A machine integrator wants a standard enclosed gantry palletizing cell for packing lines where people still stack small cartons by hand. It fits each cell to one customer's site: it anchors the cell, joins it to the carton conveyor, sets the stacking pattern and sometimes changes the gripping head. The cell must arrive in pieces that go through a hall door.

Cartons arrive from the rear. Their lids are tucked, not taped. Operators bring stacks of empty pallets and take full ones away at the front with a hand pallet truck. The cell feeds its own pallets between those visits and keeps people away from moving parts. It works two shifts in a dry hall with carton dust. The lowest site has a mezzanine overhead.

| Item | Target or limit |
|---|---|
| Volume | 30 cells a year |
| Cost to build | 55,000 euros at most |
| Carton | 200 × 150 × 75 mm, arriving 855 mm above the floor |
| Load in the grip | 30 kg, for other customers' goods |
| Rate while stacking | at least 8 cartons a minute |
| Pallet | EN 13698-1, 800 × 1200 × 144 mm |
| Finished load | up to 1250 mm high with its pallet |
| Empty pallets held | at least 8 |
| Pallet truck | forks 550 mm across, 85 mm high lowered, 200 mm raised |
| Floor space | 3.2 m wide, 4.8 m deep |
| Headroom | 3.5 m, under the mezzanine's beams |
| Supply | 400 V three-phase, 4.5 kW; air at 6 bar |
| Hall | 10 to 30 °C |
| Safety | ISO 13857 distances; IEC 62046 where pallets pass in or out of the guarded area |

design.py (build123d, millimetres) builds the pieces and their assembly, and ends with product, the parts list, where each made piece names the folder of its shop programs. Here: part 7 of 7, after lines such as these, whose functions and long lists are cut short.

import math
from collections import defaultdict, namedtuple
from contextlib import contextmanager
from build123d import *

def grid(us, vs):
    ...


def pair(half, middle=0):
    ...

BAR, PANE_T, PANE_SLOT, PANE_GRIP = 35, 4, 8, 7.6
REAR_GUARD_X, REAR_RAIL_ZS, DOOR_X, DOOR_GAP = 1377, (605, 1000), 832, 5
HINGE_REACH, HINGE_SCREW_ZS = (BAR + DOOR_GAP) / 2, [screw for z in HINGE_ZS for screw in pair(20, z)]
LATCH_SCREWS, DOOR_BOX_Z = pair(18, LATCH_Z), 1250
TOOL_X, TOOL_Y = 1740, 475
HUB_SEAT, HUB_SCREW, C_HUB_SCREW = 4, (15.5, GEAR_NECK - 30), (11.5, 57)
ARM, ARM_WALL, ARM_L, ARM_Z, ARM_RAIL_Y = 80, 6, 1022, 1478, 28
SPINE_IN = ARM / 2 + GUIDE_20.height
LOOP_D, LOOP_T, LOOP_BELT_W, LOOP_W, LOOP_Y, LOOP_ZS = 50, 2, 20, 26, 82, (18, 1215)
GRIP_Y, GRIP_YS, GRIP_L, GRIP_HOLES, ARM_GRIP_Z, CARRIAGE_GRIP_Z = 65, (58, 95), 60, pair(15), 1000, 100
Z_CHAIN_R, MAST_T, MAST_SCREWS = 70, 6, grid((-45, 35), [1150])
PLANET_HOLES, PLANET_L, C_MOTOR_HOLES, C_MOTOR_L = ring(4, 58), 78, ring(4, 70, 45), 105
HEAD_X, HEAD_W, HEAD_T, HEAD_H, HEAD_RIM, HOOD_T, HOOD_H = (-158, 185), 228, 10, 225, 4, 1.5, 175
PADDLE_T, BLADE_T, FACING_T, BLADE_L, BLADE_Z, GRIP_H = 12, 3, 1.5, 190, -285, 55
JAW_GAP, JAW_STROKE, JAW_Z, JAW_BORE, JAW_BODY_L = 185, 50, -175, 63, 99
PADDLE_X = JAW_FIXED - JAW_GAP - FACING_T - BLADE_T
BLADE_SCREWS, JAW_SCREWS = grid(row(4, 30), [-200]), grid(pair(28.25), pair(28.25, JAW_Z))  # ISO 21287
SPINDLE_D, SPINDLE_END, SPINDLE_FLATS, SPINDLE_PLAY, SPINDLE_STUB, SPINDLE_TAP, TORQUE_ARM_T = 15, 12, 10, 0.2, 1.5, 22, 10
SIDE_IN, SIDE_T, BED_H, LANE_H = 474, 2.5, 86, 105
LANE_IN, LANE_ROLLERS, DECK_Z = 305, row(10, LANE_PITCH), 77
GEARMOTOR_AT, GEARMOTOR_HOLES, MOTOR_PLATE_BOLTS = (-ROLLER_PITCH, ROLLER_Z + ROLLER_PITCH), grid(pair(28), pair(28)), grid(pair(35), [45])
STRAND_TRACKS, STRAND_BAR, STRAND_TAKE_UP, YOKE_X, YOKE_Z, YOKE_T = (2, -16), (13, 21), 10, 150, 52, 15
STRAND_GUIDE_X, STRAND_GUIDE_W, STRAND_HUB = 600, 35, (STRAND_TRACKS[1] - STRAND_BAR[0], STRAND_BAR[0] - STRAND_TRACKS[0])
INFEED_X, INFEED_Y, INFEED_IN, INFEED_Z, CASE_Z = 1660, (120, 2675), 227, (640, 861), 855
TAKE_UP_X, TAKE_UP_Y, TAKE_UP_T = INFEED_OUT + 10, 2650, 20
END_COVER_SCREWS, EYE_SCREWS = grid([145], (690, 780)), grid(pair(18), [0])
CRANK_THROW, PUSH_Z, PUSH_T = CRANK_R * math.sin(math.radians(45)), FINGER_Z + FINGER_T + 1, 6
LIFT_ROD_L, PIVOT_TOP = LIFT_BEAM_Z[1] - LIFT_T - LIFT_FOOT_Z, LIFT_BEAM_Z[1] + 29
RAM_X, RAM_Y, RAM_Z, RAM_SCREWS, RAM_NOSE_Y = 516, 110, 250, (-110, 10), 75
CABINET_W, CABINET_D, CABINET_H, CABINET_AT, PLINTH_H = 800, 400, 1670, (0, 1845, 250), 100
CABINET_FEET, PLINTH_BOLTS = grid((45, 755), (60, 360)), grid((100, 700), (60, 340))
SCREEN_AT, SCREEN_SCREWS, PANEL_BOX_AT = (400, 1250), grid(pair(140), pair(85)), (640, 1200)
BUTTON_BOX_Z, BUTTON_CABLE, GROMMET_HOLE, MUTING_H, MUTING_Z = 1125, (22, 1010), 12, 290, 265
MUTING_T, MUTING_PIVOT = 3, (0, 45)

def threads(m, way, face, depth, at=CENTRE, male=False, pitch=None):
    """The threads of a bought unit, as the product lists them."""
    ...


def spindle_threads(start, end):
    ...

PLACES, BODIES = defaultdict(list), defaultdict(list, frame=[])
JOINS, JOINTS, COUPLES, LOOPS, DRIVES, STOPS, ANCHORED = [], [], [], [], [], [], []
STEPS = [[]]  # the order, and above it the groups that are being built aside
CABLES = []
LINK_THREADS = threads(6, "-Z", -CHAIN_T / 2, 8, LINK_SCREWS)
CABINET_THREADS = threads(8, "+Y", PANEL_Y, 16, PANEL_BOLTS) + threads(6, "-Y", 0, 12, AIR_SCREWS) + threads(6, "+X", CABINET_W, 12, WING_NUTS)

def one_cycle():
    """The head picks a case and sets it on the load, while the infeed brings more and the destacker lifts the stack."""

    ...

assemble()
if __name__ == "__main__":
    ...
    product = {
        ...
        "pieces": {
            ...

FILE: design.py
            "X encoder": {"bought": "servo motor 400 V 1 kW 3.2 Nm IP65 with absolute encoder", "material": "aluminium", "finish": "aluminium", "grams": 400},
            "Y motor stator": {"bought": "servo motor 400 V 750 W 2.4 Nm IP65 with absolute encoder", "material": "steel", "finish": "black paint", "grams": 2300},
            "Y motor rotor": {"bought": "servo motor 400 V 750 W 2.4 Nm IP65 with absolute encoder", "material": "steel", "finish": "steel", "grams": 900},
            "Y encoder": {"bought": "servo motor 400 V 750 W 2.4 Nm IP65 with absolute encoder", "material": "aluminium", "finish": "aluminium", "grams": 400},
            "Z motor stator": {"bought": "servo motor 400 V 1.5 kW 4.8 Nm IP65 with 8 Nm brake and absolute encoder", "material": "steel", "finish": "black paint", "grams": 3500},
            "Z motor rotor": {"bought": "servo motor 400 V 1.5 kW 4.8 Nm IP65 with 8 Nm brake and absolute encoder", "material": "steel", "finish": "steel", "grams": 1400},
            "Z brake": {"bought": "servo motor 400 V 1.5 kW 4.8 Nm IP65 with 8 Nm brake and absolute encoder", "material": "steel", "finish": "black paint", "grams": 800},
            "Z encoder": {"bought": "servo motor 400 V 1.5 kW 4.8 Nm IP65 with 8 Nm brake and absolute encoder", "material": "aluminium", "finish": "aluminium", "grams": 400},
            "Large buffer": {"bought": "elastomer profile damper 40 x 35 with M8 stud, 130 J in 16", "material": "rubber", "finish": "black rubber", "grams": 30, "threads": threads(8, "+Z", 0, 12, male=True)},
            "Y buffer": {"bought": "elastomer profile damper 34 x 30 with M8 stud, 87 J in 14", "material": "rubber", "finish": "black rubber", "grams": 20, "threads": threads(8, "+Z", 0, 12, male=True)},
            "Small buffer": {"bought": "rubber buffer 16 x 10 with M5 stud", "material": "rubber", "finish": "black rubber", "grams": 6, "threads": threads(5, "+Z", 0, 12, male=True)},
            "Overtravel sensor": {"bought": "diffuse light sensor M8x1 24 V, range settable 5 to 50", "material": "stainless steel", "finish": "stainless steel", "grams": 15, "threads": threads(8, "+Z", 5, 30, male=True, pitch=1)},
            "X overtravel sensor": {"bought": "diffuse light sensor M8x1 24 V, long body, range settable 5 to 50", "material": "stainless steel", "finish": "stainless steel", "grams": 20, "threads": threads(8, "+Z", 5, 50, male=True, pitch=1)},
            "Sensor nut": {"bought": "ISO4035 M8x1"},
            "Shaft bracket": {"folder": "shaft_bracket", "material": "aluminium 6061-T6", "finish": "aluminium"},
            "Idler bracket": {"folder": "idler_bracket", "material": "mild steel S235", "finish": "zinc steel"},
            "Tension block": {"folder": "tension_block", "material": "aluminium 6061-T6", "finish": "aluminium"},
            "X stop": {"folder": "x_stop", "material": "aluminium 6061-T6", "finish": "aluminium"},
            "X striker": {"folder": "x_striker", "material": "aluminium 6061-T6", "finish": "aluminium"},
            "X drive pedestal": {"folder": "x_drive_pedestal", "material": "mild steel S235", "finish": "#aab0ba paint"},
            "X belt": {"bought": "timing belt 32 AT10, steel cord", "material": "TPU", "finish": "white plastic", "grams": 1000},
            "X chain tray": {"folder": "x_chain_tray", "material": "aluminium 5052-H32", "finish": "aluminium"},
            "Tray arm": {"folder": "tray_arm", "material": "mild steel S235", "finish": "zinc steel"},
            "Chain end link": {"bought": "end bracket of cable chain 60 x 30", "material": "PA6", "finish": "black plastic", "grams": 35, "threads": LINK_THREADS},
            "X cable chain": {"bought": "cable chain 60 x 30, R170, 2.3 m", "material": "PA6", "finish": "black plastic", "grams": 110, "threads": LINK_THREADS},
            "Bridge beam": {"folder": "bridge_beam", "material": "aluminium 6063-T6", "finish": "aluminium"},
            "Bridge end plate": {"folder": "bridge_end_plate", "material": "aluminium 6061-T6", "finish": "aluminium"},
            "Idler cheek": {"folder": "idler_cheek", "material": "aluminium 6061-T6", "finish": "aluminium"},
            "Bridge nose": {"folder": "bridge_nose", "material": "aluminium 6061-T6", "finish": "aluminium"},
            "Y idler axle": {"folder": "y_idler_axle", "material": "hardened shaft steel", "finish": "steel"},
            "Y idler spacer": {"folder": "y_idler_spacer", "material": "aluminium 6061-T6", "finish": "aluminium"},
            "Y reducer cheek": {"folder": "y_reducer_cheek", "material": "aluminium 6061-T6", "finish": "aluminium"},
            "Y bearing cheek": {"folder": "y_bearing_cheek", "material": "aluminium 6061-T6", "finish": "aluminium"},
            "Y belt": {"bought": "timing belt 25 AT10, steel cord", "material": "TPU", "finish": "white plastic", "grams": 540},
            "Y stop": {"folder": "y_stop", "material": "aluminium 6061-T6", "finish": "aluminium"},
            "Stop lug": {"folder": "stop_lug", "material": "aluminium 6061-T6", "finish": "aluminium"},
            "Y chain tray": {"folder": "y_chain_tray", "material": "aluminium 5052-H32", "finish": "aluminium"},
            "Y cable chain": {"bought": "cable chain 60 x 30, R135, 1.7 m", "material": "PA6", "finish": "black plastic", "grams": 400, "threads": LINK_THREADS},
            "X chain bracket": {"folder": "x_chain_bracket", "material": "aluminium 5052-H32", "finish": "aluminium"},
            "Carriage plate": {"folder": "carriage_plate", "material": "aluminium 6061-T6", "finish": "aluminium"},
            "Y striker": {"folder": "y_striker", "material": "aluminium 6061-T6", "finish": "aluminium"},
            "Sleeve front wall": {"folder": "sleeve_front_wall", "material": "aluminium 6061-T6", "finish": "aluminium"},
            "Sleeve rear wall": {"folder": "sleeve_rear_wall", "material": "aluminium 6061-T6", "finish": "aluminium"},
            "Sleeve lid": {"folder": "sleeve_lid", "material": "aluminium 6061-T6", "finish": "aluminium"},
            "Y belt arm": {"folder": "y_belt_arm", "material": "aluminium 6061-T6", "finish": "aluminium"},
            "Y chain arm": {"folder": "y_chain_arm", "material": "aluminium 6061-T6", "finish": "aluminium"},
            "Grip packer": {"folder": "grip_packer", "material": "aluminium 6061-T6", "finish": "aluminium"},
            "Belt grip": {"bought": "toothed clamp plate for 20 HTD 8M belt, tapped M5", "material": "aluminium", "finish": "aluminium", "grams": 45, "threads": threads(5, "-X", 0, 10, grid([GRIP_Y - LOOP_Y], GRIP_HOLES))},
            "Spine": {"folder": "spine", "material": "aluminium 6061-T6", "finish": "aluminium"},
            "Column cover": {"folder": "column_cover", "material": "aluminium 5052-H32", "finish": "aluminium"},
            "Telescope belt": {"bought": "timing belt 20 HTD 8M, steel cord, wound endless", "material": "TPU", "finish": "white plastic", "grams": 350},
            "Eccentric axle": {"bought": "eccentric bush 15 for M8, throw 2, with hexagon 17", "material": "steel", "finish": "steel", "grams": 35},
            "Telescope spacer": {"folder": "telescope_spacer", "material": "aluminium 6061-T6", "finish": "aluminium"},
            "Chain mast": {"folder": "chain_mast", "material": "aluminium 6061-T6", "finish": "aluminium"},
            "Chain wheel": {"bought": "flanged deflection roller 110 x 63 on ball bearings, with stub axle", "material": "PA6", "finish": "black plastic", "grams": 520},
            "Chain wheel axle": {"bought": "flanged deflection roller 110 x 63 on ball bearings, with stub axle", "material": "steel", "finish": "zinc steel", "grams": 300, "threads": threads(8, "+Z", SPINE_IN - MAST_T, 18)},
            "Z cable chain": {"bought": "cable chain 60 x 30, R70, 1.3 m", "material": "PA6", "finish": "black plastic", "grams": 130, "threads": LINK_THREADS},
            "Second stage": {"folder": "second_stage", "material": "aluminium 6063-T6", "finish": "aluminium"},
            "Grip angle": {"folder": "grip_angle", "material": "aluminium 6063-T6", "finish": "aluminium"},
            "Wrist housing": {"folder": "wrist_housing", "material": "aluminium 6061-T6", "finish": "aluminium"},
            "Wrist spindle": {"folder": "wrist_spindle", "material": "steel C45", "finish": "steel", "threads": threads(25, "+Z", 46, 10, male=True, pitch=1.5)},
            "Wrist bearing inner ring": {"bought": "angular contact ball bearing 7005 2RS", "material": "steel", "finish": "steel", "grams": 30},
            "Wrist bearing outer ring": {"bought": "angular contact ball bearing 7005 2RS", "material": "steel", "finish": "steel", "grams": 50},
            "Spindle locknut": {"bought": "self-locking bearing nut M25x1.5", "material": "steel", "finish": "steel", "grams": 30, "threads": threads(25, "+Z", 9, 9, pitch=1.5)},
            "C reducer housing": {"bought": "planetary gearbox 50:1, 28 Nm, sealed", "material": "steel", "finish": "steel", "grams": 700, "threads": threads(4, "+Z", PLANET_L, 10, C_MOTOR_HOLES)},
            "C reducer output": {"bought": "planetary gearbox 50:1, 28 Nm, sealed", "material": "steel", "finish": "steel", "grams": 250},
            "C reducer input": {"bought": "planetary gearbox 50:1, 28 Nm, sealed", "material": "steel", "finish": "steel", "grams": 130, "threads": threads(4, "+Y", -0.75, 11, [C_HUB_SCREW])},
            "C motor stator": {"bought": "servo motor 400 V 200 W 0.64 Nm IP65 with absolute encoder", "material": "steel", "finish": "black paint", "grams": 700},
            "C motor rotor": {"bought": "servo motor 400 V 200 W 0.64 Nm IP65 with absolute encoder", "material": "steel", "finish": "steel", "grams": 250},
            "C encoder": {"bought": "servo motor 400 V 200 W 0.64 Nm IP65 with absolute encoder", "material": "aluminium", "finish": "aluminium", "grams": 120},
            "Head plate": {"folder": "head_plate", "material": "aluminium 6061-T6", "finish": "aluminium"},
            "Head hood": {"folder": "head_hood", "material": "aluminium 5052-H32", "finish": "aluminium"},
            "Fixed paddle": {"folder": "fixed_paddle", "material": "aluminium 6061-T6", "finish": "#1c2a55 paint"},
            "Cylinder wall": {"folder": "cylinder_wall", "material": "aluminium 6061-T6", "finish": "#1c2a55 paint"},
            "Head tie": {"folder": "head_tie", "material": "aluminium 6061-T6", "finish": "#1c2a55 paint"},
            "Clamp cylinder": {"bought": "compact air cylinder ISO 21287 63 x 50, with long rod", "material": "aluminium", "finish": "aluminium", "grams": 900, "threads": threads(8, "-X", HEAD_X[0], 16, JAW_SCREWS)},
            "Clamp piston": {"bought": "compact air cylinder ISO 21287 63 x 50, with long rod", "material": "steel", "finish": "steel", "grams": 280, "threads": threads(10, "+X", PADDLE_X - PADDLE_T, 16, [(0, JAW_Z)])},
            "Paddle block": {"folder": "paddle_block", "material": "aluminium 6061-T6", "finish": "aluminium"},
            "Paddle": {"folder": "paddle", "material": "aluminium 6061-T6", "finish": "#1c2a55 paint"},
            "Paddle blade": {"folder": "paddle_blade", "material": "structural steel S355", "finish": "zinc steel"},
            "Paddle facing": {"folder": "paddle_facing", "material": "rubber NBR", "finish": "#1c2a55 rubber"},
            "Torque arm": {"folder": "torque_arm", "material": "structural steel S355", "finish": "zinc steel"},
            "Pallet roller": {"bought": "conveyor roller 60 x 850 on ball bearings, with sprockets", "material": "steel", "finish": "zinc steel", "grams": 2400},
            "Pallet roller spindle": {"bought": "conveyor roller 60 x 850 on ball bearings, with sprockets", "material": "steel", "finish": "zinc steel", "grams": 1300, "threads": spindle_threads(*pair(SIDE_IN))},
            "Pallet drum": {"bought": "drum motor 60 x 850, 400 V 120 W, 0.2 m/s, with sprockets", "material": "steel", "finish": "zinc steel", "grams": 3400},
            "Pallet drum stator": {"bought": "drum motor 60 x 850, 400 V 120 W, 0.2 m/s, with sprockets", "material": "steel", "finish": "zinc steel", "grams": 3600},
            "Lane roller": {"bought": "conveyor roller 60 x 95 on ball bearings, with sprockets", "material": "steel", "finish": "zinc steel", "grams": 450},
            "Lane roller spindle": {"bought": "conveyor roller 60 x 95 on ball bearings, with sprockets", "material": "steel", "finish": "zinc steel", "grams": 240, "threads": spindle_threads(2, SIDE_IN - LANE_IN)},
            "Bed side": {"folder": "bed_side", "material": "galvanised steel DX51D", "finish": "zinc steel"},
            "Bed drive side": {"folder": "bed_drive_side", "material": "galvanised steel DX51D", "finish": "zinc steel"},
            "Bed middle side": {"folder": "bed_middle_side", "material": "galvanised steel DX51D", "finish": "zinc steel"},
            "Bed end side": {"folder": "bed_end_side", "material": "galvanised steel DX51D", "finish": "zinc steel"},
            "Sill side": {"folder": "sill_side", "material": "galvanised steel DX51D", "finish": "zinc steel"},
            "Lane side": {"folder": "lane_side", "material": "galvanised steel DX51D", "finish": "zinc steel"},
            "Lane deck": {"folder": "lane_deck", "material": "galvanised steel DX51D", "finish": "zinc steel"},
            "Lane end stop": {"folder": "lane_end_stop", "material": "mild steel S235", "finish": "zinc steel"},
            "Lane end cap": {"folder": "lane_end_cap", "material": "mild steel S235", "finish": "zinc steel"},
            "End stop sole": {"folder": "end_stop_sole", "material": "mild steel S235", "finish": "zinc steel"},
            "Tread bar": {"folder": "tread_bar", "material": "aluminium 6063-T6", "finish": "aluminium"},
            "Gearmotor": {"bought": "worm gear motor 400 V 250 W, 64 rpm", "material": "aluminium", "finish": "#8d9299 paint", "grams": 6500, "threads": threads(6, "-X", 0, 14, GEARMOTOR_HOLES)},
            "Gearmotor shaft": {"bought": "worm gear motor 400 V 250 W, 64 rpm", "material": "steel", "finish": "steel", "grams": 250},
            "Gearmotor plate": {"folder": "gearmotor_plate", "material": "mild steel S235", "finish": "zinc steel"},
            "Load bed chain": {"bought": "roller chain 06B-1, pitch 9.525, 381 mm long", "material": "steel", "finish": "blackened steel", "grams": 155},
            "Lane chain": {"bought": "roller chain 06B-1, pitch 9.525, 400 mm long", "material": "steel", "finish": "blackened steel", "grams": 165},
            "Bed motor chain": {"bought": "roller chain 06B-1, pitch 9.525, 381 mm long", "material": "steel", "finish": "blackened steel", "grams": 155},
            "Infeed chain": {"bought": "roller chain 06B-1, pitch 9.525, 248 mm long", "material": "steel", "finish": "blackened steel", "grams": 100},
            "Infeed motor chain": {"bought": "roller chain 06B-1, pitch 9.525, 362 mm long", "material": "steel", "finish": "blackened steel", "grams": 150},
            "Transfer chain": {"bought": "roller chain 06B-1 with straight plates, pitch 9.525, 2286 mm long", "material": "steel", "finish": "blackened steel", "grams": 980},
            "Transfer idler": {"bought": "chain idler sprocket 06B, 17 teeth, on a ball bearing with tapped hub", "material": "steel", "finish": "zinc steel", "grams": 90},
            "Transfer idler hub": {"bought": "chain idler sprocket 06B, 17 teeth, on a ball bearing with tapped hub", "material": "steel", "finish": "steel", "grams": 90, "threads": threads(8, "+Y", STRAND_HUB[1], STRAND_HUB[1] - STRAND_HUB[0])},
            "Strand bar": {"folder": "strand_bar", "material": "mild steel S235", "finish": "#aab0ba paint"},
            "Chain guide": {"folder": "chain_guide", "material": "acetal (POM)", "finish": "white plastic"},
            "Transfer yoke": {"folder": "transfer_yoke", "material": "aluminium 6061-T6", "finish": "aluminium"},
            "Transfer drum": {"bought": "drum motor 50 x 630, 400 V 90 W, 0.2 m/s, with sprockets", "material": "steel", "finish": "zinc steel", "grams": 1900},
            "Transfer drum stator": {"bought": "drum motor 50 x 630, 400 V 90 W, 0.2 m/s, with sprockets", "material": "steel", "finish": "zinc steel", "grams": 2300},
            "Transfer cylinder": {"bought": "short-stroke guided air cylinder 63 x 15, 6 bar", "material": "aluminium", "finish": "aluminium", "grams": 900},
            "Transfer piston": {"bought": "short-stroke guided air cylinder 63 x 15, 6 bar", "material": "steel", "finish": "steel", "grams": 500, "threads": threads(6, "+Z", YOKE_Z, 12, grid([0], pair(25)))},
            "Transfer deck": {"folder": "transfer_deck", "material": "galvanised steel DX51D", "finish": "zinc steel"},
            "Side fence": {"folder": "side_fence", "material": "aluminium 6061-T6", "finish": "aluminium"},
            "Side fence bracket": {"folder": "side_fence_bracket", "material": "mild steel S235", "finish": "zinc steel"},
            "Pallet stop": {"folder": "pallet_stop", "material": "mild steel S235", "finish": "zinc steel"},
            "Bed anchor plate": {"folder": "bed_anchor_plate", "material": "mild steel S235", "finish": "#55544f paint"},
            "Floor deck": {"folder": "floor_deck", "material": "aluminium 5052-H32", "finish": "aluminium"},
            "Cable cover": {"folder": "cable_cover", "material": "galvanised steel DX51D", "finish": "zinc steel"},
            "Gangway cover": {"folder": "gangway_cover", "material": "aluminium 5052-H32", "finish": "aluminium"},
            "Case roller": {"bought": "conveyor roller 50 x 360 on ball bearings, with sprockets", "material": "steel", "finish": "zinc steel", "grams": 850},
            "Case roller spindle": {"bought": "conveyor roller 50 x 360 on ball bearings, with sprockets", "material": "steel", "finish": "zinc steel", "grams": 450, "threads": spindle_threads(*pair(INFEED_IN))},
            "Feed drum": {"bought": "drum motor 50 x 360, 400 V 60 W, 0.3 m/s", "material": "steel", "finish": "zinc steel", "grams": 1200},
            "Feed drum stator": {"bought": "drum motor 50 x 360, 400 V 60 W, 0.3 m/s", "material": "steel", "finish": "zinc steel", "grams": 1700},
            "Tail roller": {"bought": "crowned belt roller 50 x 360 on ball bearings, with cross-tapped spindle", "material": "steel", "finish": "zinc steel", "grams": 850},
            "Tail roller spindle": {"bought": "crowned belt roller 50 x 360 on ball bearings, with cross-tapped spindle", "material": "steel", "finish": "zinc steel", "grams": 670, "threads": threads(8, "+Y", SPINDLE_D / 2, SPINDLE_D, grid(pair(TAKE_UP_X), [0]))},
            "Take-up block": {"folder": "take_up_block", "material": "aluminium 6061-T6", "finish": "aluminium"},
            "Feed belt": {"bought": "endless conveyor belt, 200 wide", "material": "TPU", "finish": "dark grey plastic", "grams": 1000},
            "Infeed right side": {"folder": "infeed_right_side", "material": "galvanised steel DX51D", "finish": "zinc steel"},
            "Infeed left side": {"folder": "infeed_left_side", "material": "galvanised steel DX51D", "finish": "zinc steel"},
            "Infeed end cover": {"folder": "infeed_end_cover", "material": "galvanised steel DX51D", "finish": "zinc steel"},
            "Case stop": {"folder": "case_stop", "material": "mild steel S235", "finish": "zinc steel"},
            "Case pocket plate": {"folder": "case_pocket_plate", "material": "mild steel S235", "finish": "zinc steel"},
            "Infeed bulkhead": {"folder": "infeed_bulkhead", "material": "galvanised steel DX51D", "finish": "zinc steel"},
            "Slider bed": {"folder": "slider_bed", "material": "galvanised steel DX51D", "finish": "zinc steel"},
            "Nip guard": {"folder": "nip_guard", "material": "galvanised steel DX51D", "finish": "zinc steel"},
            "Infeed tunnel": {"folder": "infeed_tunnel", "material": "PET", "finish": "clear"},
            "Stand post": {"folder": "stand_post", "material": "mild steel S235", "finish": "#aab0ba paint"},
            "Stand arm": {"folder": "stand_arm", "material": "mild steel S235", "finish": "#aab0ba paint"},
            "Stand foot": {"folder": "stand_foot", "material": "mild steel S235", "finish": "#aab0ba paint"},
            "Case guide": {"folder": "case_guide", "material": "aluminium 6061-T6", "finish": "aluminium"},
            "Guide rod": {"folder": "guide_rod", "material": "stainless steel 304", "finish": "stainless steel"},
            "Guide post": {"folder": "guide_post", "material": "aluminium 6061-T6", "finish": "aluminium"},
            "Star knob": {"bought": "star knob screw DIN 6336 M6x20", "material": "PA6", "finish": "black plastic", "grams": 20, "threads": threads(6, "+Z", 20, 20, male=True)},
            "Sensor bracket": {"folder": "sensor_bracket", "material": "galvanised steel DX51D", "finish": "zinc steel"},
            "Photo eye": {"bought": "photoelectric sensor 24 V", "material": "ABS", "finish": "black plastic", "grams": 50, "threads": threads(5, "-Z", 0, 11, EYE_SCREWS)},
            "Magazine front post": {"folder": "magazine_front_post", "material": "mild steel S235", "finish": "#aab0ba paint"},
            "Magazine rear post": {"folder": "magazine_rear_post", "material": "mild steel S235", "finish": "#aab0ba paint"},
            "Magazine top rail": {"folder": "magazine_top_rail", "material": "mild steel S235", "finish": "#aab0ba paint"},
            "Magazine waist rail": {"folder": "magazine_waist_rail", "material": "mild steel S235", "finish": "#aab0ba paint"},
            "Magazine sill": {"folder": "magazine_sill", "material": "mild steel S235", "finish": "#aab0ba paint"},
            "Magazine header": {"folder": "magazine_header", "material": "mild steel S235", "finish": "#aab0ba paint"},
            "Magazine cross tube": {"folder": "magazine_cross_tube", "material": "mild steel S235", "finish": "#aab0ba paint"},
            "Stack back bar": {"folder": "stack_back_bar", "material": "mild steel S235", "finish": "#aab0ba paint"},
            "Stack back sheet": {"folder": "stack_back_sheet", "material": "steel DC01", "finish": "#aab0ba paint"},
            "Magazine post cap": {"folder": "magazine_post_cap", "material": "mild steel S235", "finish": "#aab0ba paint"},
            "Magazine foot plate": {"folder": "magazine_foot_plate", "material": "mild steel S235", "finish": "#aab0ba paint"},
            "Levelling foot": {"bought": "levelling foot 90, M16 stem", "material": "steel", "finish": "zinc steel", "grams": 520, "threads": threads(16, "+Z", 170, 138, male=True)},
            "Right curtain shroud": {"folder": "right_curtain_shroud", "material": "steel DC01", "finish": "#aab0ba paint"},
            "Shroud cap": {"folder": "shroud_cap", "material": "steel DC01", "finish": "#aab0ba paint"},
            "Left curtain shroud": {"folder": "left_curtain_shroud", "material": "steel DC01", "finish": "#aab0ba paint"},
            "Stack fence": {"folder": "stack_fence", "material": "mild steel S235", "finish": "#aab0ba paint"},
            "Lift beam": {"folder": "lift_beam", "material": "mild steel S235", "finish": "#aab0ba paint"},
            "Lift end plate": {"folder": "lift_end_plate", "material": "mild steel S235", "finish": "#aab0ba paint"},
            "Guide upright": {"folder": "guide_upright", "material": "mild steel S235", "finish": "#aab0ba paint"},
            "Lift rail": {"bought": "profile rail EGR20, 260 long", "material": "steel", "finish": "steel", "grams": 540},
            "Rail shim": {"bought": "peelable laminated shim 20 x 260, 2 thick as fitted", "material": "stainless steel", "finish": "stainless steel", "grams": 80},
            "Bush plate": {"folder": "bush_plate", "material": "mild steel S235", "finish": "#aab0ba paint"},
            "Pivot bush": {"bought": "sintered bronze bush 20 x 24 x 8", "material": "bronze", "finish": "bronze", "grams": 9},
            "Lift foot": {"folder": "lift_foot", "material": "mild steel S235", "finish": "#aab0ba paint"},
            "Lift cylinder": {"bought": "compact air cylinder ISO 21287 50 x 175, 6 bar, with rear flange and three position sensors", "material": "aluminium", "finish": "aluminium", "grams": 1450},
            "Lift piston": {"bought": "compact air cylinder ISO 21287 50 x 175, 6 bar, with rear flange and three position sensors", "material": "steel", "finish": "steel", "grams": 400, "threads": threads(8, "+Z", LIFT_ROD_L, 16)},
            "Flange bearing": {"bought": "two-bolt flange ball bearing UFL004", "material": "zinc", "finish": "zinc steel", "grams": 180},
            "Flange bearing ring": {"bought": "two-bolt flange ball bearing UFL004", "material": "steel", "finish": "steel", "grams": 70, "threads": threads(6, "+X", 16, 6, [(0, 24)])},
            "Finger shaft": {"folder": "finger_shaft", "material": "structural steel S355", "finish": "zinc steel"},
            "Shaft end washer": {"bought": "washer 8.4 x 30 x 3", "material": "steel", "finish": "zinc steel", "grams": 15},
            "Finger": {"folder": "finger", "material": "structural steel S355", "finish": "zinc steel"},
            "Crank pin": {"bought": "shoulder screw ISO 7379 10 x 8, M8", "material": "steel", "finish": "blackened steel", "grams": 20, "threads": threads(8, "+Z", 0, 13, male=True)},
            "Push bar": {"folder": "push_bar", "material": "mild steel S235", "finish": "zinc steel"},
            "Finger cylinder": {"bought": "non-rotating air cylinder 25 x 64, 6 bar, with rod block", "material": "aluminium", "finish": "aluminium", "grams": 480, "threads": threads(6, "-X", -20, 7, grid(RAM_SCREWS, [0]))},
            "Finger piston": {"bought": "non-rotating air cylinder 25 x 64, 6 bar, with rod block", "material": "steel", "finish": "steel", "grams": 300, "threads": threads(6, "-Z", PUSH_Z + PUSH_T - RAM_Z, 12, grid([0], pair(10, RAM_NOSE_Y)))},
            "Cabinet": {"bought": "steel enclosure 800 x 400 x 1670 IP54 with door", "material": "steel", "finish": "#e4e5e1 paint", "grams": 48000, "threads": CABINET_THREADS},
            "Cabinet door": {"bought": "steel enclosure 800 x 400 x 1670 IP54 with door", "material": "steel", "finish": "#e4e5e1 paint", "grams": 19000},
            "Touch panel": {"bought": "touch panel 10 inch 24 V 12 W", "material": "ABS", "finish": "black plastic", "grams": 1300, "threads": threads(5, "-Y", 0, 11, SCREEN_SCREWS)},
            "Hinge pin": {"bought": "knurled hinge pin 6 x 60", "material": "steel", "finish": "zinc steel", "grams": 13},
            "Cabinet plinth": {"bought": "enclosure plinth 800 x 400 x 100", "material": "steel", "finish": "#55544f paint", "grams": 7000, "threads": threads(8, "+Z", 0, 10, PLINTH_BOLTS) + threads(16, "-Z", -PLINTH_H, 10, CABINET_FEET)},
            "Vent grille": {"bought": "louvred filter grille 150 x 150, push-in", "material": "ABS", "finish": "#d5d8d8 plastic", "grams": 250},
            "Main switch": {"bought": "rotary isolator switch 400 V 32 A, lockable, 22 mm mounting", "material": "ABS", "finish": "black plastic", "grams": 150, "threads": threads(22, "+Z", -2, 14, male=True, pitch=1.5)},
            "Mains gland": {"bought": "cable gland M22x1.5 for 10 to 14, with strain relief", "material": "PA6", "finish": "grey plastic", "grams": 20, "threads": threads(22, "+Z", -2, 9, male=True, pitch=1.5)},
            "Entry frame": {"bought": "cable entry frame 520 x 150 with brush seal and tie combs, push-in", "material": "PA6", "finish": "black plastic", "grams": 300},
            "Earth stud": {"bought": "earthing weld stud with ring terminal and nut", "material": "steel", "finish": "copper", "grams": 8},
            "Ring nut": {"bought": "ring nut M22x1.5", "material": "PA6", "finish": "black plastic", "grams": 5, "threads": threads(22, "+Z", 6, 6, pitch=1.5)},
            "Beacon stem": {"bought": "signal tower 24 V 4 W, two lamps", "material": "aluminium", "finish": "aluminium", "grams": 250, "threads": threads(22, "+Z", -2, 12, male=True, pitch=1.5)},
            "Green beacon lens": {"bought": "signal tower 24 V 4 W, two lamps", "material": "PC", "finish": "#35c98a plastic", "grams": 70},
            "Red beacon lens": {"bought": "signal tower 24 V 4 W, two lamps", "material": "PC", "finish": "#d9444e plastic", "grams": 70},
            "Mounting plate": {"folder": "mounting_plate", "material": "aluminium 5052-H32", "finish": "aluminium"},
            "Servo drive": {"bought": "servo drive 400 V, 5 A, 15 A peak, with safe torque off and brake output", "material": "aluminium", "finish": "dark grey plastic", "grams": 2400},
            "Conveyor inverter": {"bought": "frequency inverter 400 V 1.2 A", "material": "ABS", "finish": "dark grey plastic", "grams": 900},
            "PLC": {"bought": "PLC with motion control, 24 V, 32 inputs and 24 outputs", "material": "ABS", "finish": "grey plastic", "grams": 900},
            "Safety controller": {"bought": "safety controller 24 V, two channels, with muting and delayed outputs", "material": "ABS", "finish": "yellow plastic", "grams": 450},
            "Power supply": {"bought": "power supply 400 V to 24 V 10 A", "material": "aluminium", "finish": "aluminium", "grams": 1000},
            "Breaker block": {"bought": "circuit breaker block 400 V 20 A", "material": "ABS", "finish": "white plastic", "grams": 1500},
            "Contactor": {"bought": "safety contactor 400 V 25 A, coil 24 V", "material": "ABS", "finish": "grey plastic", "grams": 500},
            "Braking resistor": {"bought": "braking resistor 100 ohm", "material": "aluminium", "finish": "aluminium", "grams": 700},
            "Terminal block": {"bought": "terminal block row with earth terminals", "material": "PA6", "finish": "grey plastic", "grams": 700},
            "Air service unit": {"bought": "air filter regulator with dump valve, 6 bar", "material": "aluminium", "finish": "aluminium", "grams": 900},
            "Valve block": {"bought": "valve terminal, three 5/2 solenoid valves and one 5/3 with closed centre, 24 V, with check valves and a pressure regulator for the clamp", "material": "aluminium", "finish": "aluminium", "grams": 1100},
            "Light curtain": {"bought": "safety light curtain bar 1300, 24 V, type 4", "material": "aluminium", "finish": "#d9a520 paint", "grams": 1400},
            "Light curtain window": {"bought": "safety light curtain bar 1300, 24 V, type 4", "material": "acrylic", "finish": "black plastic", "grams": 200},
            "Muting hood": {"folder": "muting_hood", "material": "mild steel S235", "finish": "zinc steel"},
            "Muting sensor": {"bought": "muting through-beam photoelectric sensor 24 V, sender or receiver", "material": "ABS", "finish": "black plastic", "grams": 90, "threads": threads(6, "+Z", MUTING_H - MUTING_T, 11)},
            "Grommet": {"bought": "cable grommet 5 x 12 for a 3 mm wall", "material": "rubber EPDM", "finish": "black rubber", "grams": 1},
            "Button box": {"bought": "control station 24 V with emergency stop, reset and start switches", "material": "ABS", "finish": "#5c6068 plastic", "grams": 400},
            "Stop button": {"bought": "control station 24 V with emergency stop, reset and start switches", "material": "ABS", "finish": "red plastic", "grams": 30},
            "Reset button": {"bought": "control station 24 V with emergency stop, reset and start switches", "material": "ABS", "finish": "#1f6fc0 plastic", "grams": 15},
            "Start button": {"bought": "control station 24 V with emergency stop, reset and start switches", "material": "ABS", "finish": "#7fe8b0 plastic", "grams": 15},
            "Selector knob": {"bought": "control station 24 V with emergency stop, reset and start switches", "material": "ABS", "finish": "black plastic", "grams": 15},
            "Name board": {"folder": "name_board", "material": "PVC", "finish": "white plastic"},
            "Warning board": {"folder": "warning_board", "material": "PVC", "finish": "white plastic"},
            "Notice board": {"folder": "notice_board", "material": "PVC", "finish": "white plastic"},
            "Fixed hinge leaf": {"bought": "guard door hinge 70", "material": "zinc", "finish": "black paint", "grams": 90},
            "Door hinge leaf": {"bought": "guard door hinge 70", "material": "zinc", "finish": "black paint", "grams": 80, "threads": threads(6, "-Y", -12, 12, grid([-HINGE_REACH], pair(20)))},
            "Door handle": {"bought": "bow handle 120", "material": "PA6", "finish": "black plastic", "grams": 60, "threads": threads(6, "-Y", 0, 12, grid([0], pair(60)))},
            "Door switch": {"bought": "coded safety door switch 24 V with holding magnet", "material": "ABS", "finish": "yellow plastic", "grams": 200, "threads": threads(6, "-X", 0, 12, grid([-DOOR_GAP - BAR / 2], LATCH_SCREWS))},
            "Hinge post": {"folder": "hinge_post", "material": "mild steel S235", "finish": "#aab0ba paint"},
            "Corner post": {"folder": "corner_post", "material": "mild steel S235", "finish": "#aab0ba paint"},
            "Fence foot": {"folder": "fence_foot", "material": "mild steel S235", "finish": "#aab0ba paint"},
            "Guard spacer": {"folder": "guard_spacer", "material": "aluminium 6061-T6", "finish": "aluminium"},
            "Pallet": {"bought": "EUR pallet 800 x 1200", "material": "pine", "finish": "pine", "grams": 25000, "prop": True},
            "Case": {"bought": "carton 200 x 150 x 75", "material": "card", "finish": "#b88d5f paint", "grams": 600, "prop": True},
            "Case layer": {"bought": "layer of 26 cartons", "material": "card", "finish": "#b88d5f paint", "grams": 15600, "prop": True},
            "Corner joint": {"bought": "corner connector for 35 mm guard profile, with ribbed pegs", "material": "PA6-GF30", "finish": "#45484a plastic", "grams": 45},
            "Left guard long rail": {"folder": "left_guard_long_rail", "material": "aluminium 6063-T6", "finish": "aluminium"},
            "Left guard long rail B": {"folder": "left_guard_long_rail_b", "material": "aluminium 6063-T6", "finish": "aluminium"},
            "Left guard stile": {"folder": "left_guard_stile", "material": "aluminium 6063-T6", "finish": "aluminium"},
            "Left guard mullion": {"folder": "left_guard_mullion", "material": "aluminium 6063-T6", "finish": "aluminium"},
            "Left guard cross rail": {"folder": "left_guard_cross_rail", "material": "aluminium 6063-T6", "finish": "aluminium"},
            "Left guard pane": {"folder": "left_guard_pane", "material": "PC", "finish": "clear"},
            "Left guard pane B": {"folder": "left_guard_pane_b", "material": "PC", "finish": "clear"},
            "Right guard long rail": {"folder": "right_guard_long_rail", "material": "aluminium 6063-T6", "finish": "aluminium"},
            "Right guard long rail B": {"folder": "right_guard_long_rail_b", "material": "aluminium 6063-T6", "finish": "aluminium"},
            "Right guard mullion": {"folder": "right_guard_mullion", "material": "aluminium 6063-T6", "finish": "aluminium"},
            "Right guard stile": {"folder": "right_guard_stile", "material": "aluminium 6063-T6", "finish": "aluminium"},
            "Right guard cross rail": {"folder": "right_guard_cross_rail", "material": "aluminium 6063-T6", "finish": "aluminium"},
            "Right guard pane": {"folder": "right_guard_pane", "material": "PC", "finish": "clear"},
            "Right guard pane B": {"folder": "right_guard_pane_b", "material": "PC", "finish": "clear"},
            "Right guard cross rail B": {"folder": "right_guard_cross_rail_b", "material": "aluminium 6063-T6", "finish": "aluminium"},
            "Right guard cross rail C": {"folder": "right_guard_cross_rail_c", "material": "aluminium 6063-T6", "finish": "aluminium"},
            "Right guard pane C": {"folder": "right_guard_pane_c", "material": "PC", "finish": "clear"},
            "Right guard pane D": {"folder": "right_guard_pane_d", "material": "PC", "finish": "clear"},
            "Front guard long rail": {"folder": "front_guard_long_rail", "material": "aluminium 6063-T6", "finish": "aluminium"},
            "Front guard long rail B": {"folder": "front_guard_long_rail_b", "material": "aluminium 6063-T6", "finish": "aluminium"},
            "Front guard stile": {"folder": "front_guard_stile", "material": "aluminium 6063-T6", "finish": "aluminium"},
            "Front guard mullion": {"folder": "front_guard_mullion", "material": "aluminium 6063-T6", "finish": "aluminium"},
            "Front guard pane": {"folder": "front_guard_pane", "material": "PC", "finish": "clear"},
            "Front guard pane B": {"folder": "front_guard_pane_b", "material": "PC", "finish": "clear"},
            "Narrow guard long rail": {"folder": "narrow_guard_long_rail", "material": "aluminium 6063-T6", "finish": "aluminium"},
            "Narrow guard stile": {"folder": "narrow_guard_stile", "material": "aluminium 6063-T6", "finish": "aluminium"},
            "Narrow guard stile B": {"folder": "narrow_guard_stile_b", "material": "aluminium 6063-T6", "finish": "aluminium"},
            "Narrow guard pane": {"folder": "narrow_guard_pane", "material": "PC", "finish": "clear"},
            "Hatch guard long rail": {"folder": "hatch_guard_long_rail", "material": "aluminium 6063-T6", "finish": "aluminium"},
            "Hatch guard stile": {"folder": "hatch_guard_stile", "material": "aluminium 6063-T6", "finish": "aluminium"},
            "Hatch guard pane": {"folder": "hatch_guard_pane", "material": "PC", "finish": "clear"},
            "Rear guard long rail": {"folder": "rear_guard_long_rail", "material": "aluminium 6063-T6", "finish": "aluminium"},
            "Rear guard stile": {"folder": "rear_guard_stile", "material": "aluminium 6063-T6", "finish": "aluminium"},
            "Rear guard mullion": {"folder": "rear_guard_mullion", "material": "aluminium 6063-T6", "finish": "aluminium"},
            "Rear guard mullion B": {"folder": "rear_guard_mullion_b", "material": "aluminium 6063-T6", "finish": "aluminium"},
            "Rear guard stile B": {"folder": "rear_guard_stile_b", "material": "aluminium 6063-T6", "finish": "aluminium"},
            "Rear guard cross rail": {"folder": "rear_guard_cross_rail", "material": "aluminium 6063-T6", "finish": "aluminium"},
            "Rear guard pane": {"folder": "rear_guard_pane", "material": "PC", "finish": "clear"},
            "Rear guard pane B": {"folder": "rear_guard_pane_b", "material": "PC", "finish": "clear"},
            "Rear guard cross rail B": {"folder": "rear_guard_cross_rail_b", "material": "aluminium 6063-T6", "finish": "aluminium"},
            "Rear guard pane C": {"folder": "rear_guard_pane_c", "material": "PC", "finish": "clear"},
            "Rear guard pane D": {"folder": "rear_guard_pane_d", "material": "PC", "finish": "clear"},
            "Rear guard pane E": {"folder": "rear_guard_pane_e", "material": "PC", "finish": "clear"},
            "Rear guard cross rail C": {"folder": "rear_guard_cross_rail_c", "material": "aluminium 6063-T6", "finish": "aluminium"},
            "Door long rail": {"folder": "door_long_rail", "material": "aluminium 6063-T6", "finish": "aluminium"},
            "Door stile": {"folder": "door_stile", "material": "aluminium 6063-T6", "finish": "aluminium"},
            "Door stile B": {"folder": "door_stile_b", "material": "aluminium 6063-T6", "finish": "aluminium"},
            "Door cross rail": {"folder": "door_cross_rail", "material": "aluminium 6063-T6", "finish": "aluminium"},
            "Door pane": {"folder": "door_pane", "material": "PC", "finish": "clear"},
            "Door pane B": {"folder": "door_pane_b", "material": "PC", "finish": "clear"},
            "Wing guard stile": {"folder": "wing_guard_stile", "material": "aluminium 6063-T6", "finish": "aluminium"},
            "Wing guard cross rail": {"folder": "wing_guard_cross_rail", "material": "aluminium 6063-T6", "finish": "aluminium"},
            "Magazine guard long rail": {"folder": "magazine_guard_long_rail", "material": "aluminium 6063-T6", "finish": "aluminium"},
            "Magazine guard stile": {"folder": "magazine_guard_stile", "material": "aluminium 6063-T6", "finish": "aluminium"},
            "Magazine guard cross rail": {"folder": "magazine_guard_cross_rail", "material": "aluminium 6063-T6", "finish": "aluminium"},
            "Magazine guard pane": {"folder": "magazine_guard_pane", "material": "PC", "finish": "clear"},
            "Magazine guard pane B": {"folder": "magazine_guard_pane_b", "material": "PC", "finish": "clear"},
            "Bolt M8x70": {"bought": "ISO4017 M8x70"},
            "Bolt M10x25": {"bought": "ISO4017 M10x25"},
            "Bolt M10x40": {"bought": "ISO4017 M10x40"},
            "Bolt M12x40": {"bought": "ISO4017 M12x40"},
            "Button screw M5x12": {"bought": "ISO7380 M5x12"},
            "Button screw M5x16": {"bought": "ISO7380 M5x16"},
            "Button screw M6x10": {"bought": "ISO7380 M6x10"},
            "Button screw M6x12": {"bought": "ISO7380 M6x12"},
            "Button screw M6x16": {"bought": "ISO7380 M6x16"},
            "Button screw M6x25": {"bought": "ISO7380 M6x25"},
            "Button screw M6x45": {"bought": "ISO7380 M6x45"},
            "Button screw M6x50": {"bought": "ISO7380 M6x50"},
            "Button screw M8x14": {"bought": "ISO7380 M8x14"},
            "Button screw M8x25": {"bought": "ISO7380 M8x25"},
            "Flange screw M8x16": {"bought": "flanged button head screw ISO 7380-2 M8x16", "material": "steel", "finish": "zinc steel", "grams": 10, "threads": threads(8, "+Z", 0, 16, male=True)},
            "Countersunk screw M5x12": {"bought": "ISO10642 M5x12"},
            "Countersunk screw M6x25": {"bought": "ISO10642 M6x25"},
            "Countersunk screw M8x20": {"bought": "ISO10642 M8x20"},
            "Screw M4x12": {"bought": "ISO4762 M4x12"},
            "Screw M4x16": {"bought": "ISO4762 M4x16"},
            "Screw M5x16": {"bought": "ISO4762 M5x16"},
            "Screw M5x20": {"bought": "ISO4762 M5x20"},
            "Screw M5x35": {"bought": "ISO4762 M5x35"},
            "Screw M6x20": {"bought": "ISO4762 M6x20"},
            "Screw M6x25": {"bought": "ISO4762 M6x25"},
            "Screw M6x30": {"bought": "ISO4762 M6x30"},
            "Screw M6x35": {"bought": "ISO4762 M6x35"},
            "Screw M6x60": {"bought": "ISO4762 M6x60"},
            "Screw M8x16": {"bought": "ISO4762 M8x16"},
            "Screw M8x20": {"bought": "ISO4762 M8x20"},
            "Screw M8x25": {"bought": "ISO4762 M8x25"},
            "Screw M8x30": {"bought": "ISO4762 M8x30"},
            "Screw M8x45": {"bought": "ISO4762 M8x45"},
            "Screw M8x50": {"bought": "ISO4762 M8x50"},
            "Screw M8x60": {"bought": "ISO4762 M8x60"},
            "Screw M8x80": {"bought": "ISO4762 M8x80"},
            "Screw M10x55": {"bought": "ISO4762 M10x55"},
            "Set screw M6x10": {"bought": "ISO4026 M6x10"},
            "Nut M6": {"bought": "ISO4032 M6"},
            "Nut M8": {"bought": "ISO4032 M8"},
            "Nut M16": {"bought": "ISO4032 M16"},
            "Slot nut M6": {"bought": "T-slot nut M6 for slot 10", "material": "steel", "finish": "zinc steel", "grams": 20, "threads": threads(6, "+Z", -5, 8)},
            "Slot nut M8": {"bought": "T-slot nut M8 for slot 10", "material": "steel", "finish": "zinc steel", "grams": 20, "threads": threads(8, "+Z", -5, 8)},
            "Bearing 6002 inner ring": {"bought": "BEARING 6002"},
            "Bearing 6002 outer ring": {"bought": "BEARING 6002"},
            "Bearing 6004 inner ring": {"bought": "BEARING 6004"},
            "Bearing 6004 outer ring": {"bought": "BEARING 6004"},
            "Bearing 16005 inner ring": {"bought": "deep groove ball bearing 16005 2Z", "material": "steel", "finish": "steel", "grams": 25},
            "Bearing 16005 outer ring": {"bought": "deep groove ball bearing 16005 2Z", "material": "steel", "finish": "steel", "grams": 35},
        },
        "bodies": BODIES,
        "joins": JOINS,  # screws in all that moves, set screws and tension bolts go in with medium thread locker
        "joints": JOINTS,  # ranges run from buffer to buffer; the pick and the whole pattern lie 24 or more inside them
        "stops": STOPS,
        "loops": LOOPS,
        "couples": COUPLES,
        "drives": DRIVES,
        "tools": [{"on": "Wrist spindle-1", "at": [TOOL_X, TOOL_Y, ARM_Z - 250], "payload_kg": 30}],  # at friction 0.5 the blades hold 1400 N; a stop on the brake asks 900 N
        # Rails
        #   400 V 3~ 20 A: mains lead 5 x 4 mm2, terminals, main switch, breakers; through both contactors to drives and inverters
        #   24 V 10 A: power supply; PLC, safety controller, touch panel, sensors, valves, beacon, Z brake
        #   air, 6 bar: service unit, valve block; head clamp (4.5 bar), transfer lift, stack lifts, fingers, two tubes each
        # Servo drives (5 A, 15 A peak), each with an orange power cable and a green encoder cable
        #   1: X motor, 2.4 A, 7 A peak, 1.5 mm2, up the rear left post
        #   2: Y motor, 1.8 A, 5.5 A peak, 1.5 mm2, through the X chain
        #   3: Z motor, 3.5 A, 11 A peak, 1.5 mm2, and its brake, 0.7 A on a pair in that cable; X and Y chains; braking resistor
        #   4: C motor, 0.8 A, 2.5 A peak, 0.75 mm2, through all three chains and down the second stage
        # Inverters (1.2 A, grey cables 1 mm2): 1 outfeed, 2 infeed rollers, 3 feed belt, 4 transfer, 5 waiting bed, 6 magazine lanes
        # PLC, by the terminal block: six overtravel sensors, the lifts' position sensors, start, reset and selector of both button boxes, four valves
        #   (the 5/3 one stops the lifts at their middle sensor); beacon and touch panel direct
        # Earth: a core in each motor cable, and leads to cabinet, door, both side frames, both beds, infeed and magazine
        # Safety controller, by the terminal block: stop buttons at the exit, the infeed and (direct) the touch panel, door switch, two light curtains, two muting beams;
        #   it drops the air dump valve and has the drives brake at once, and 0.3 s later drops both contactors and the drives' safe torque off;
        #   the Z brake closes, and check valves keep the grip
        "cables": CABLES,
        "order": STEPS[0],
        "show": one_cycle(),
        "carries": [{"on": ["Head plate-1"], "newtons": 300}],
        "stands": False,
        "mounted": ANCHORED,  # each has holes for floor anchors, which are left out
        "spec": {"grams": 1400000, "volts": 400, "watts": 4500},
    }
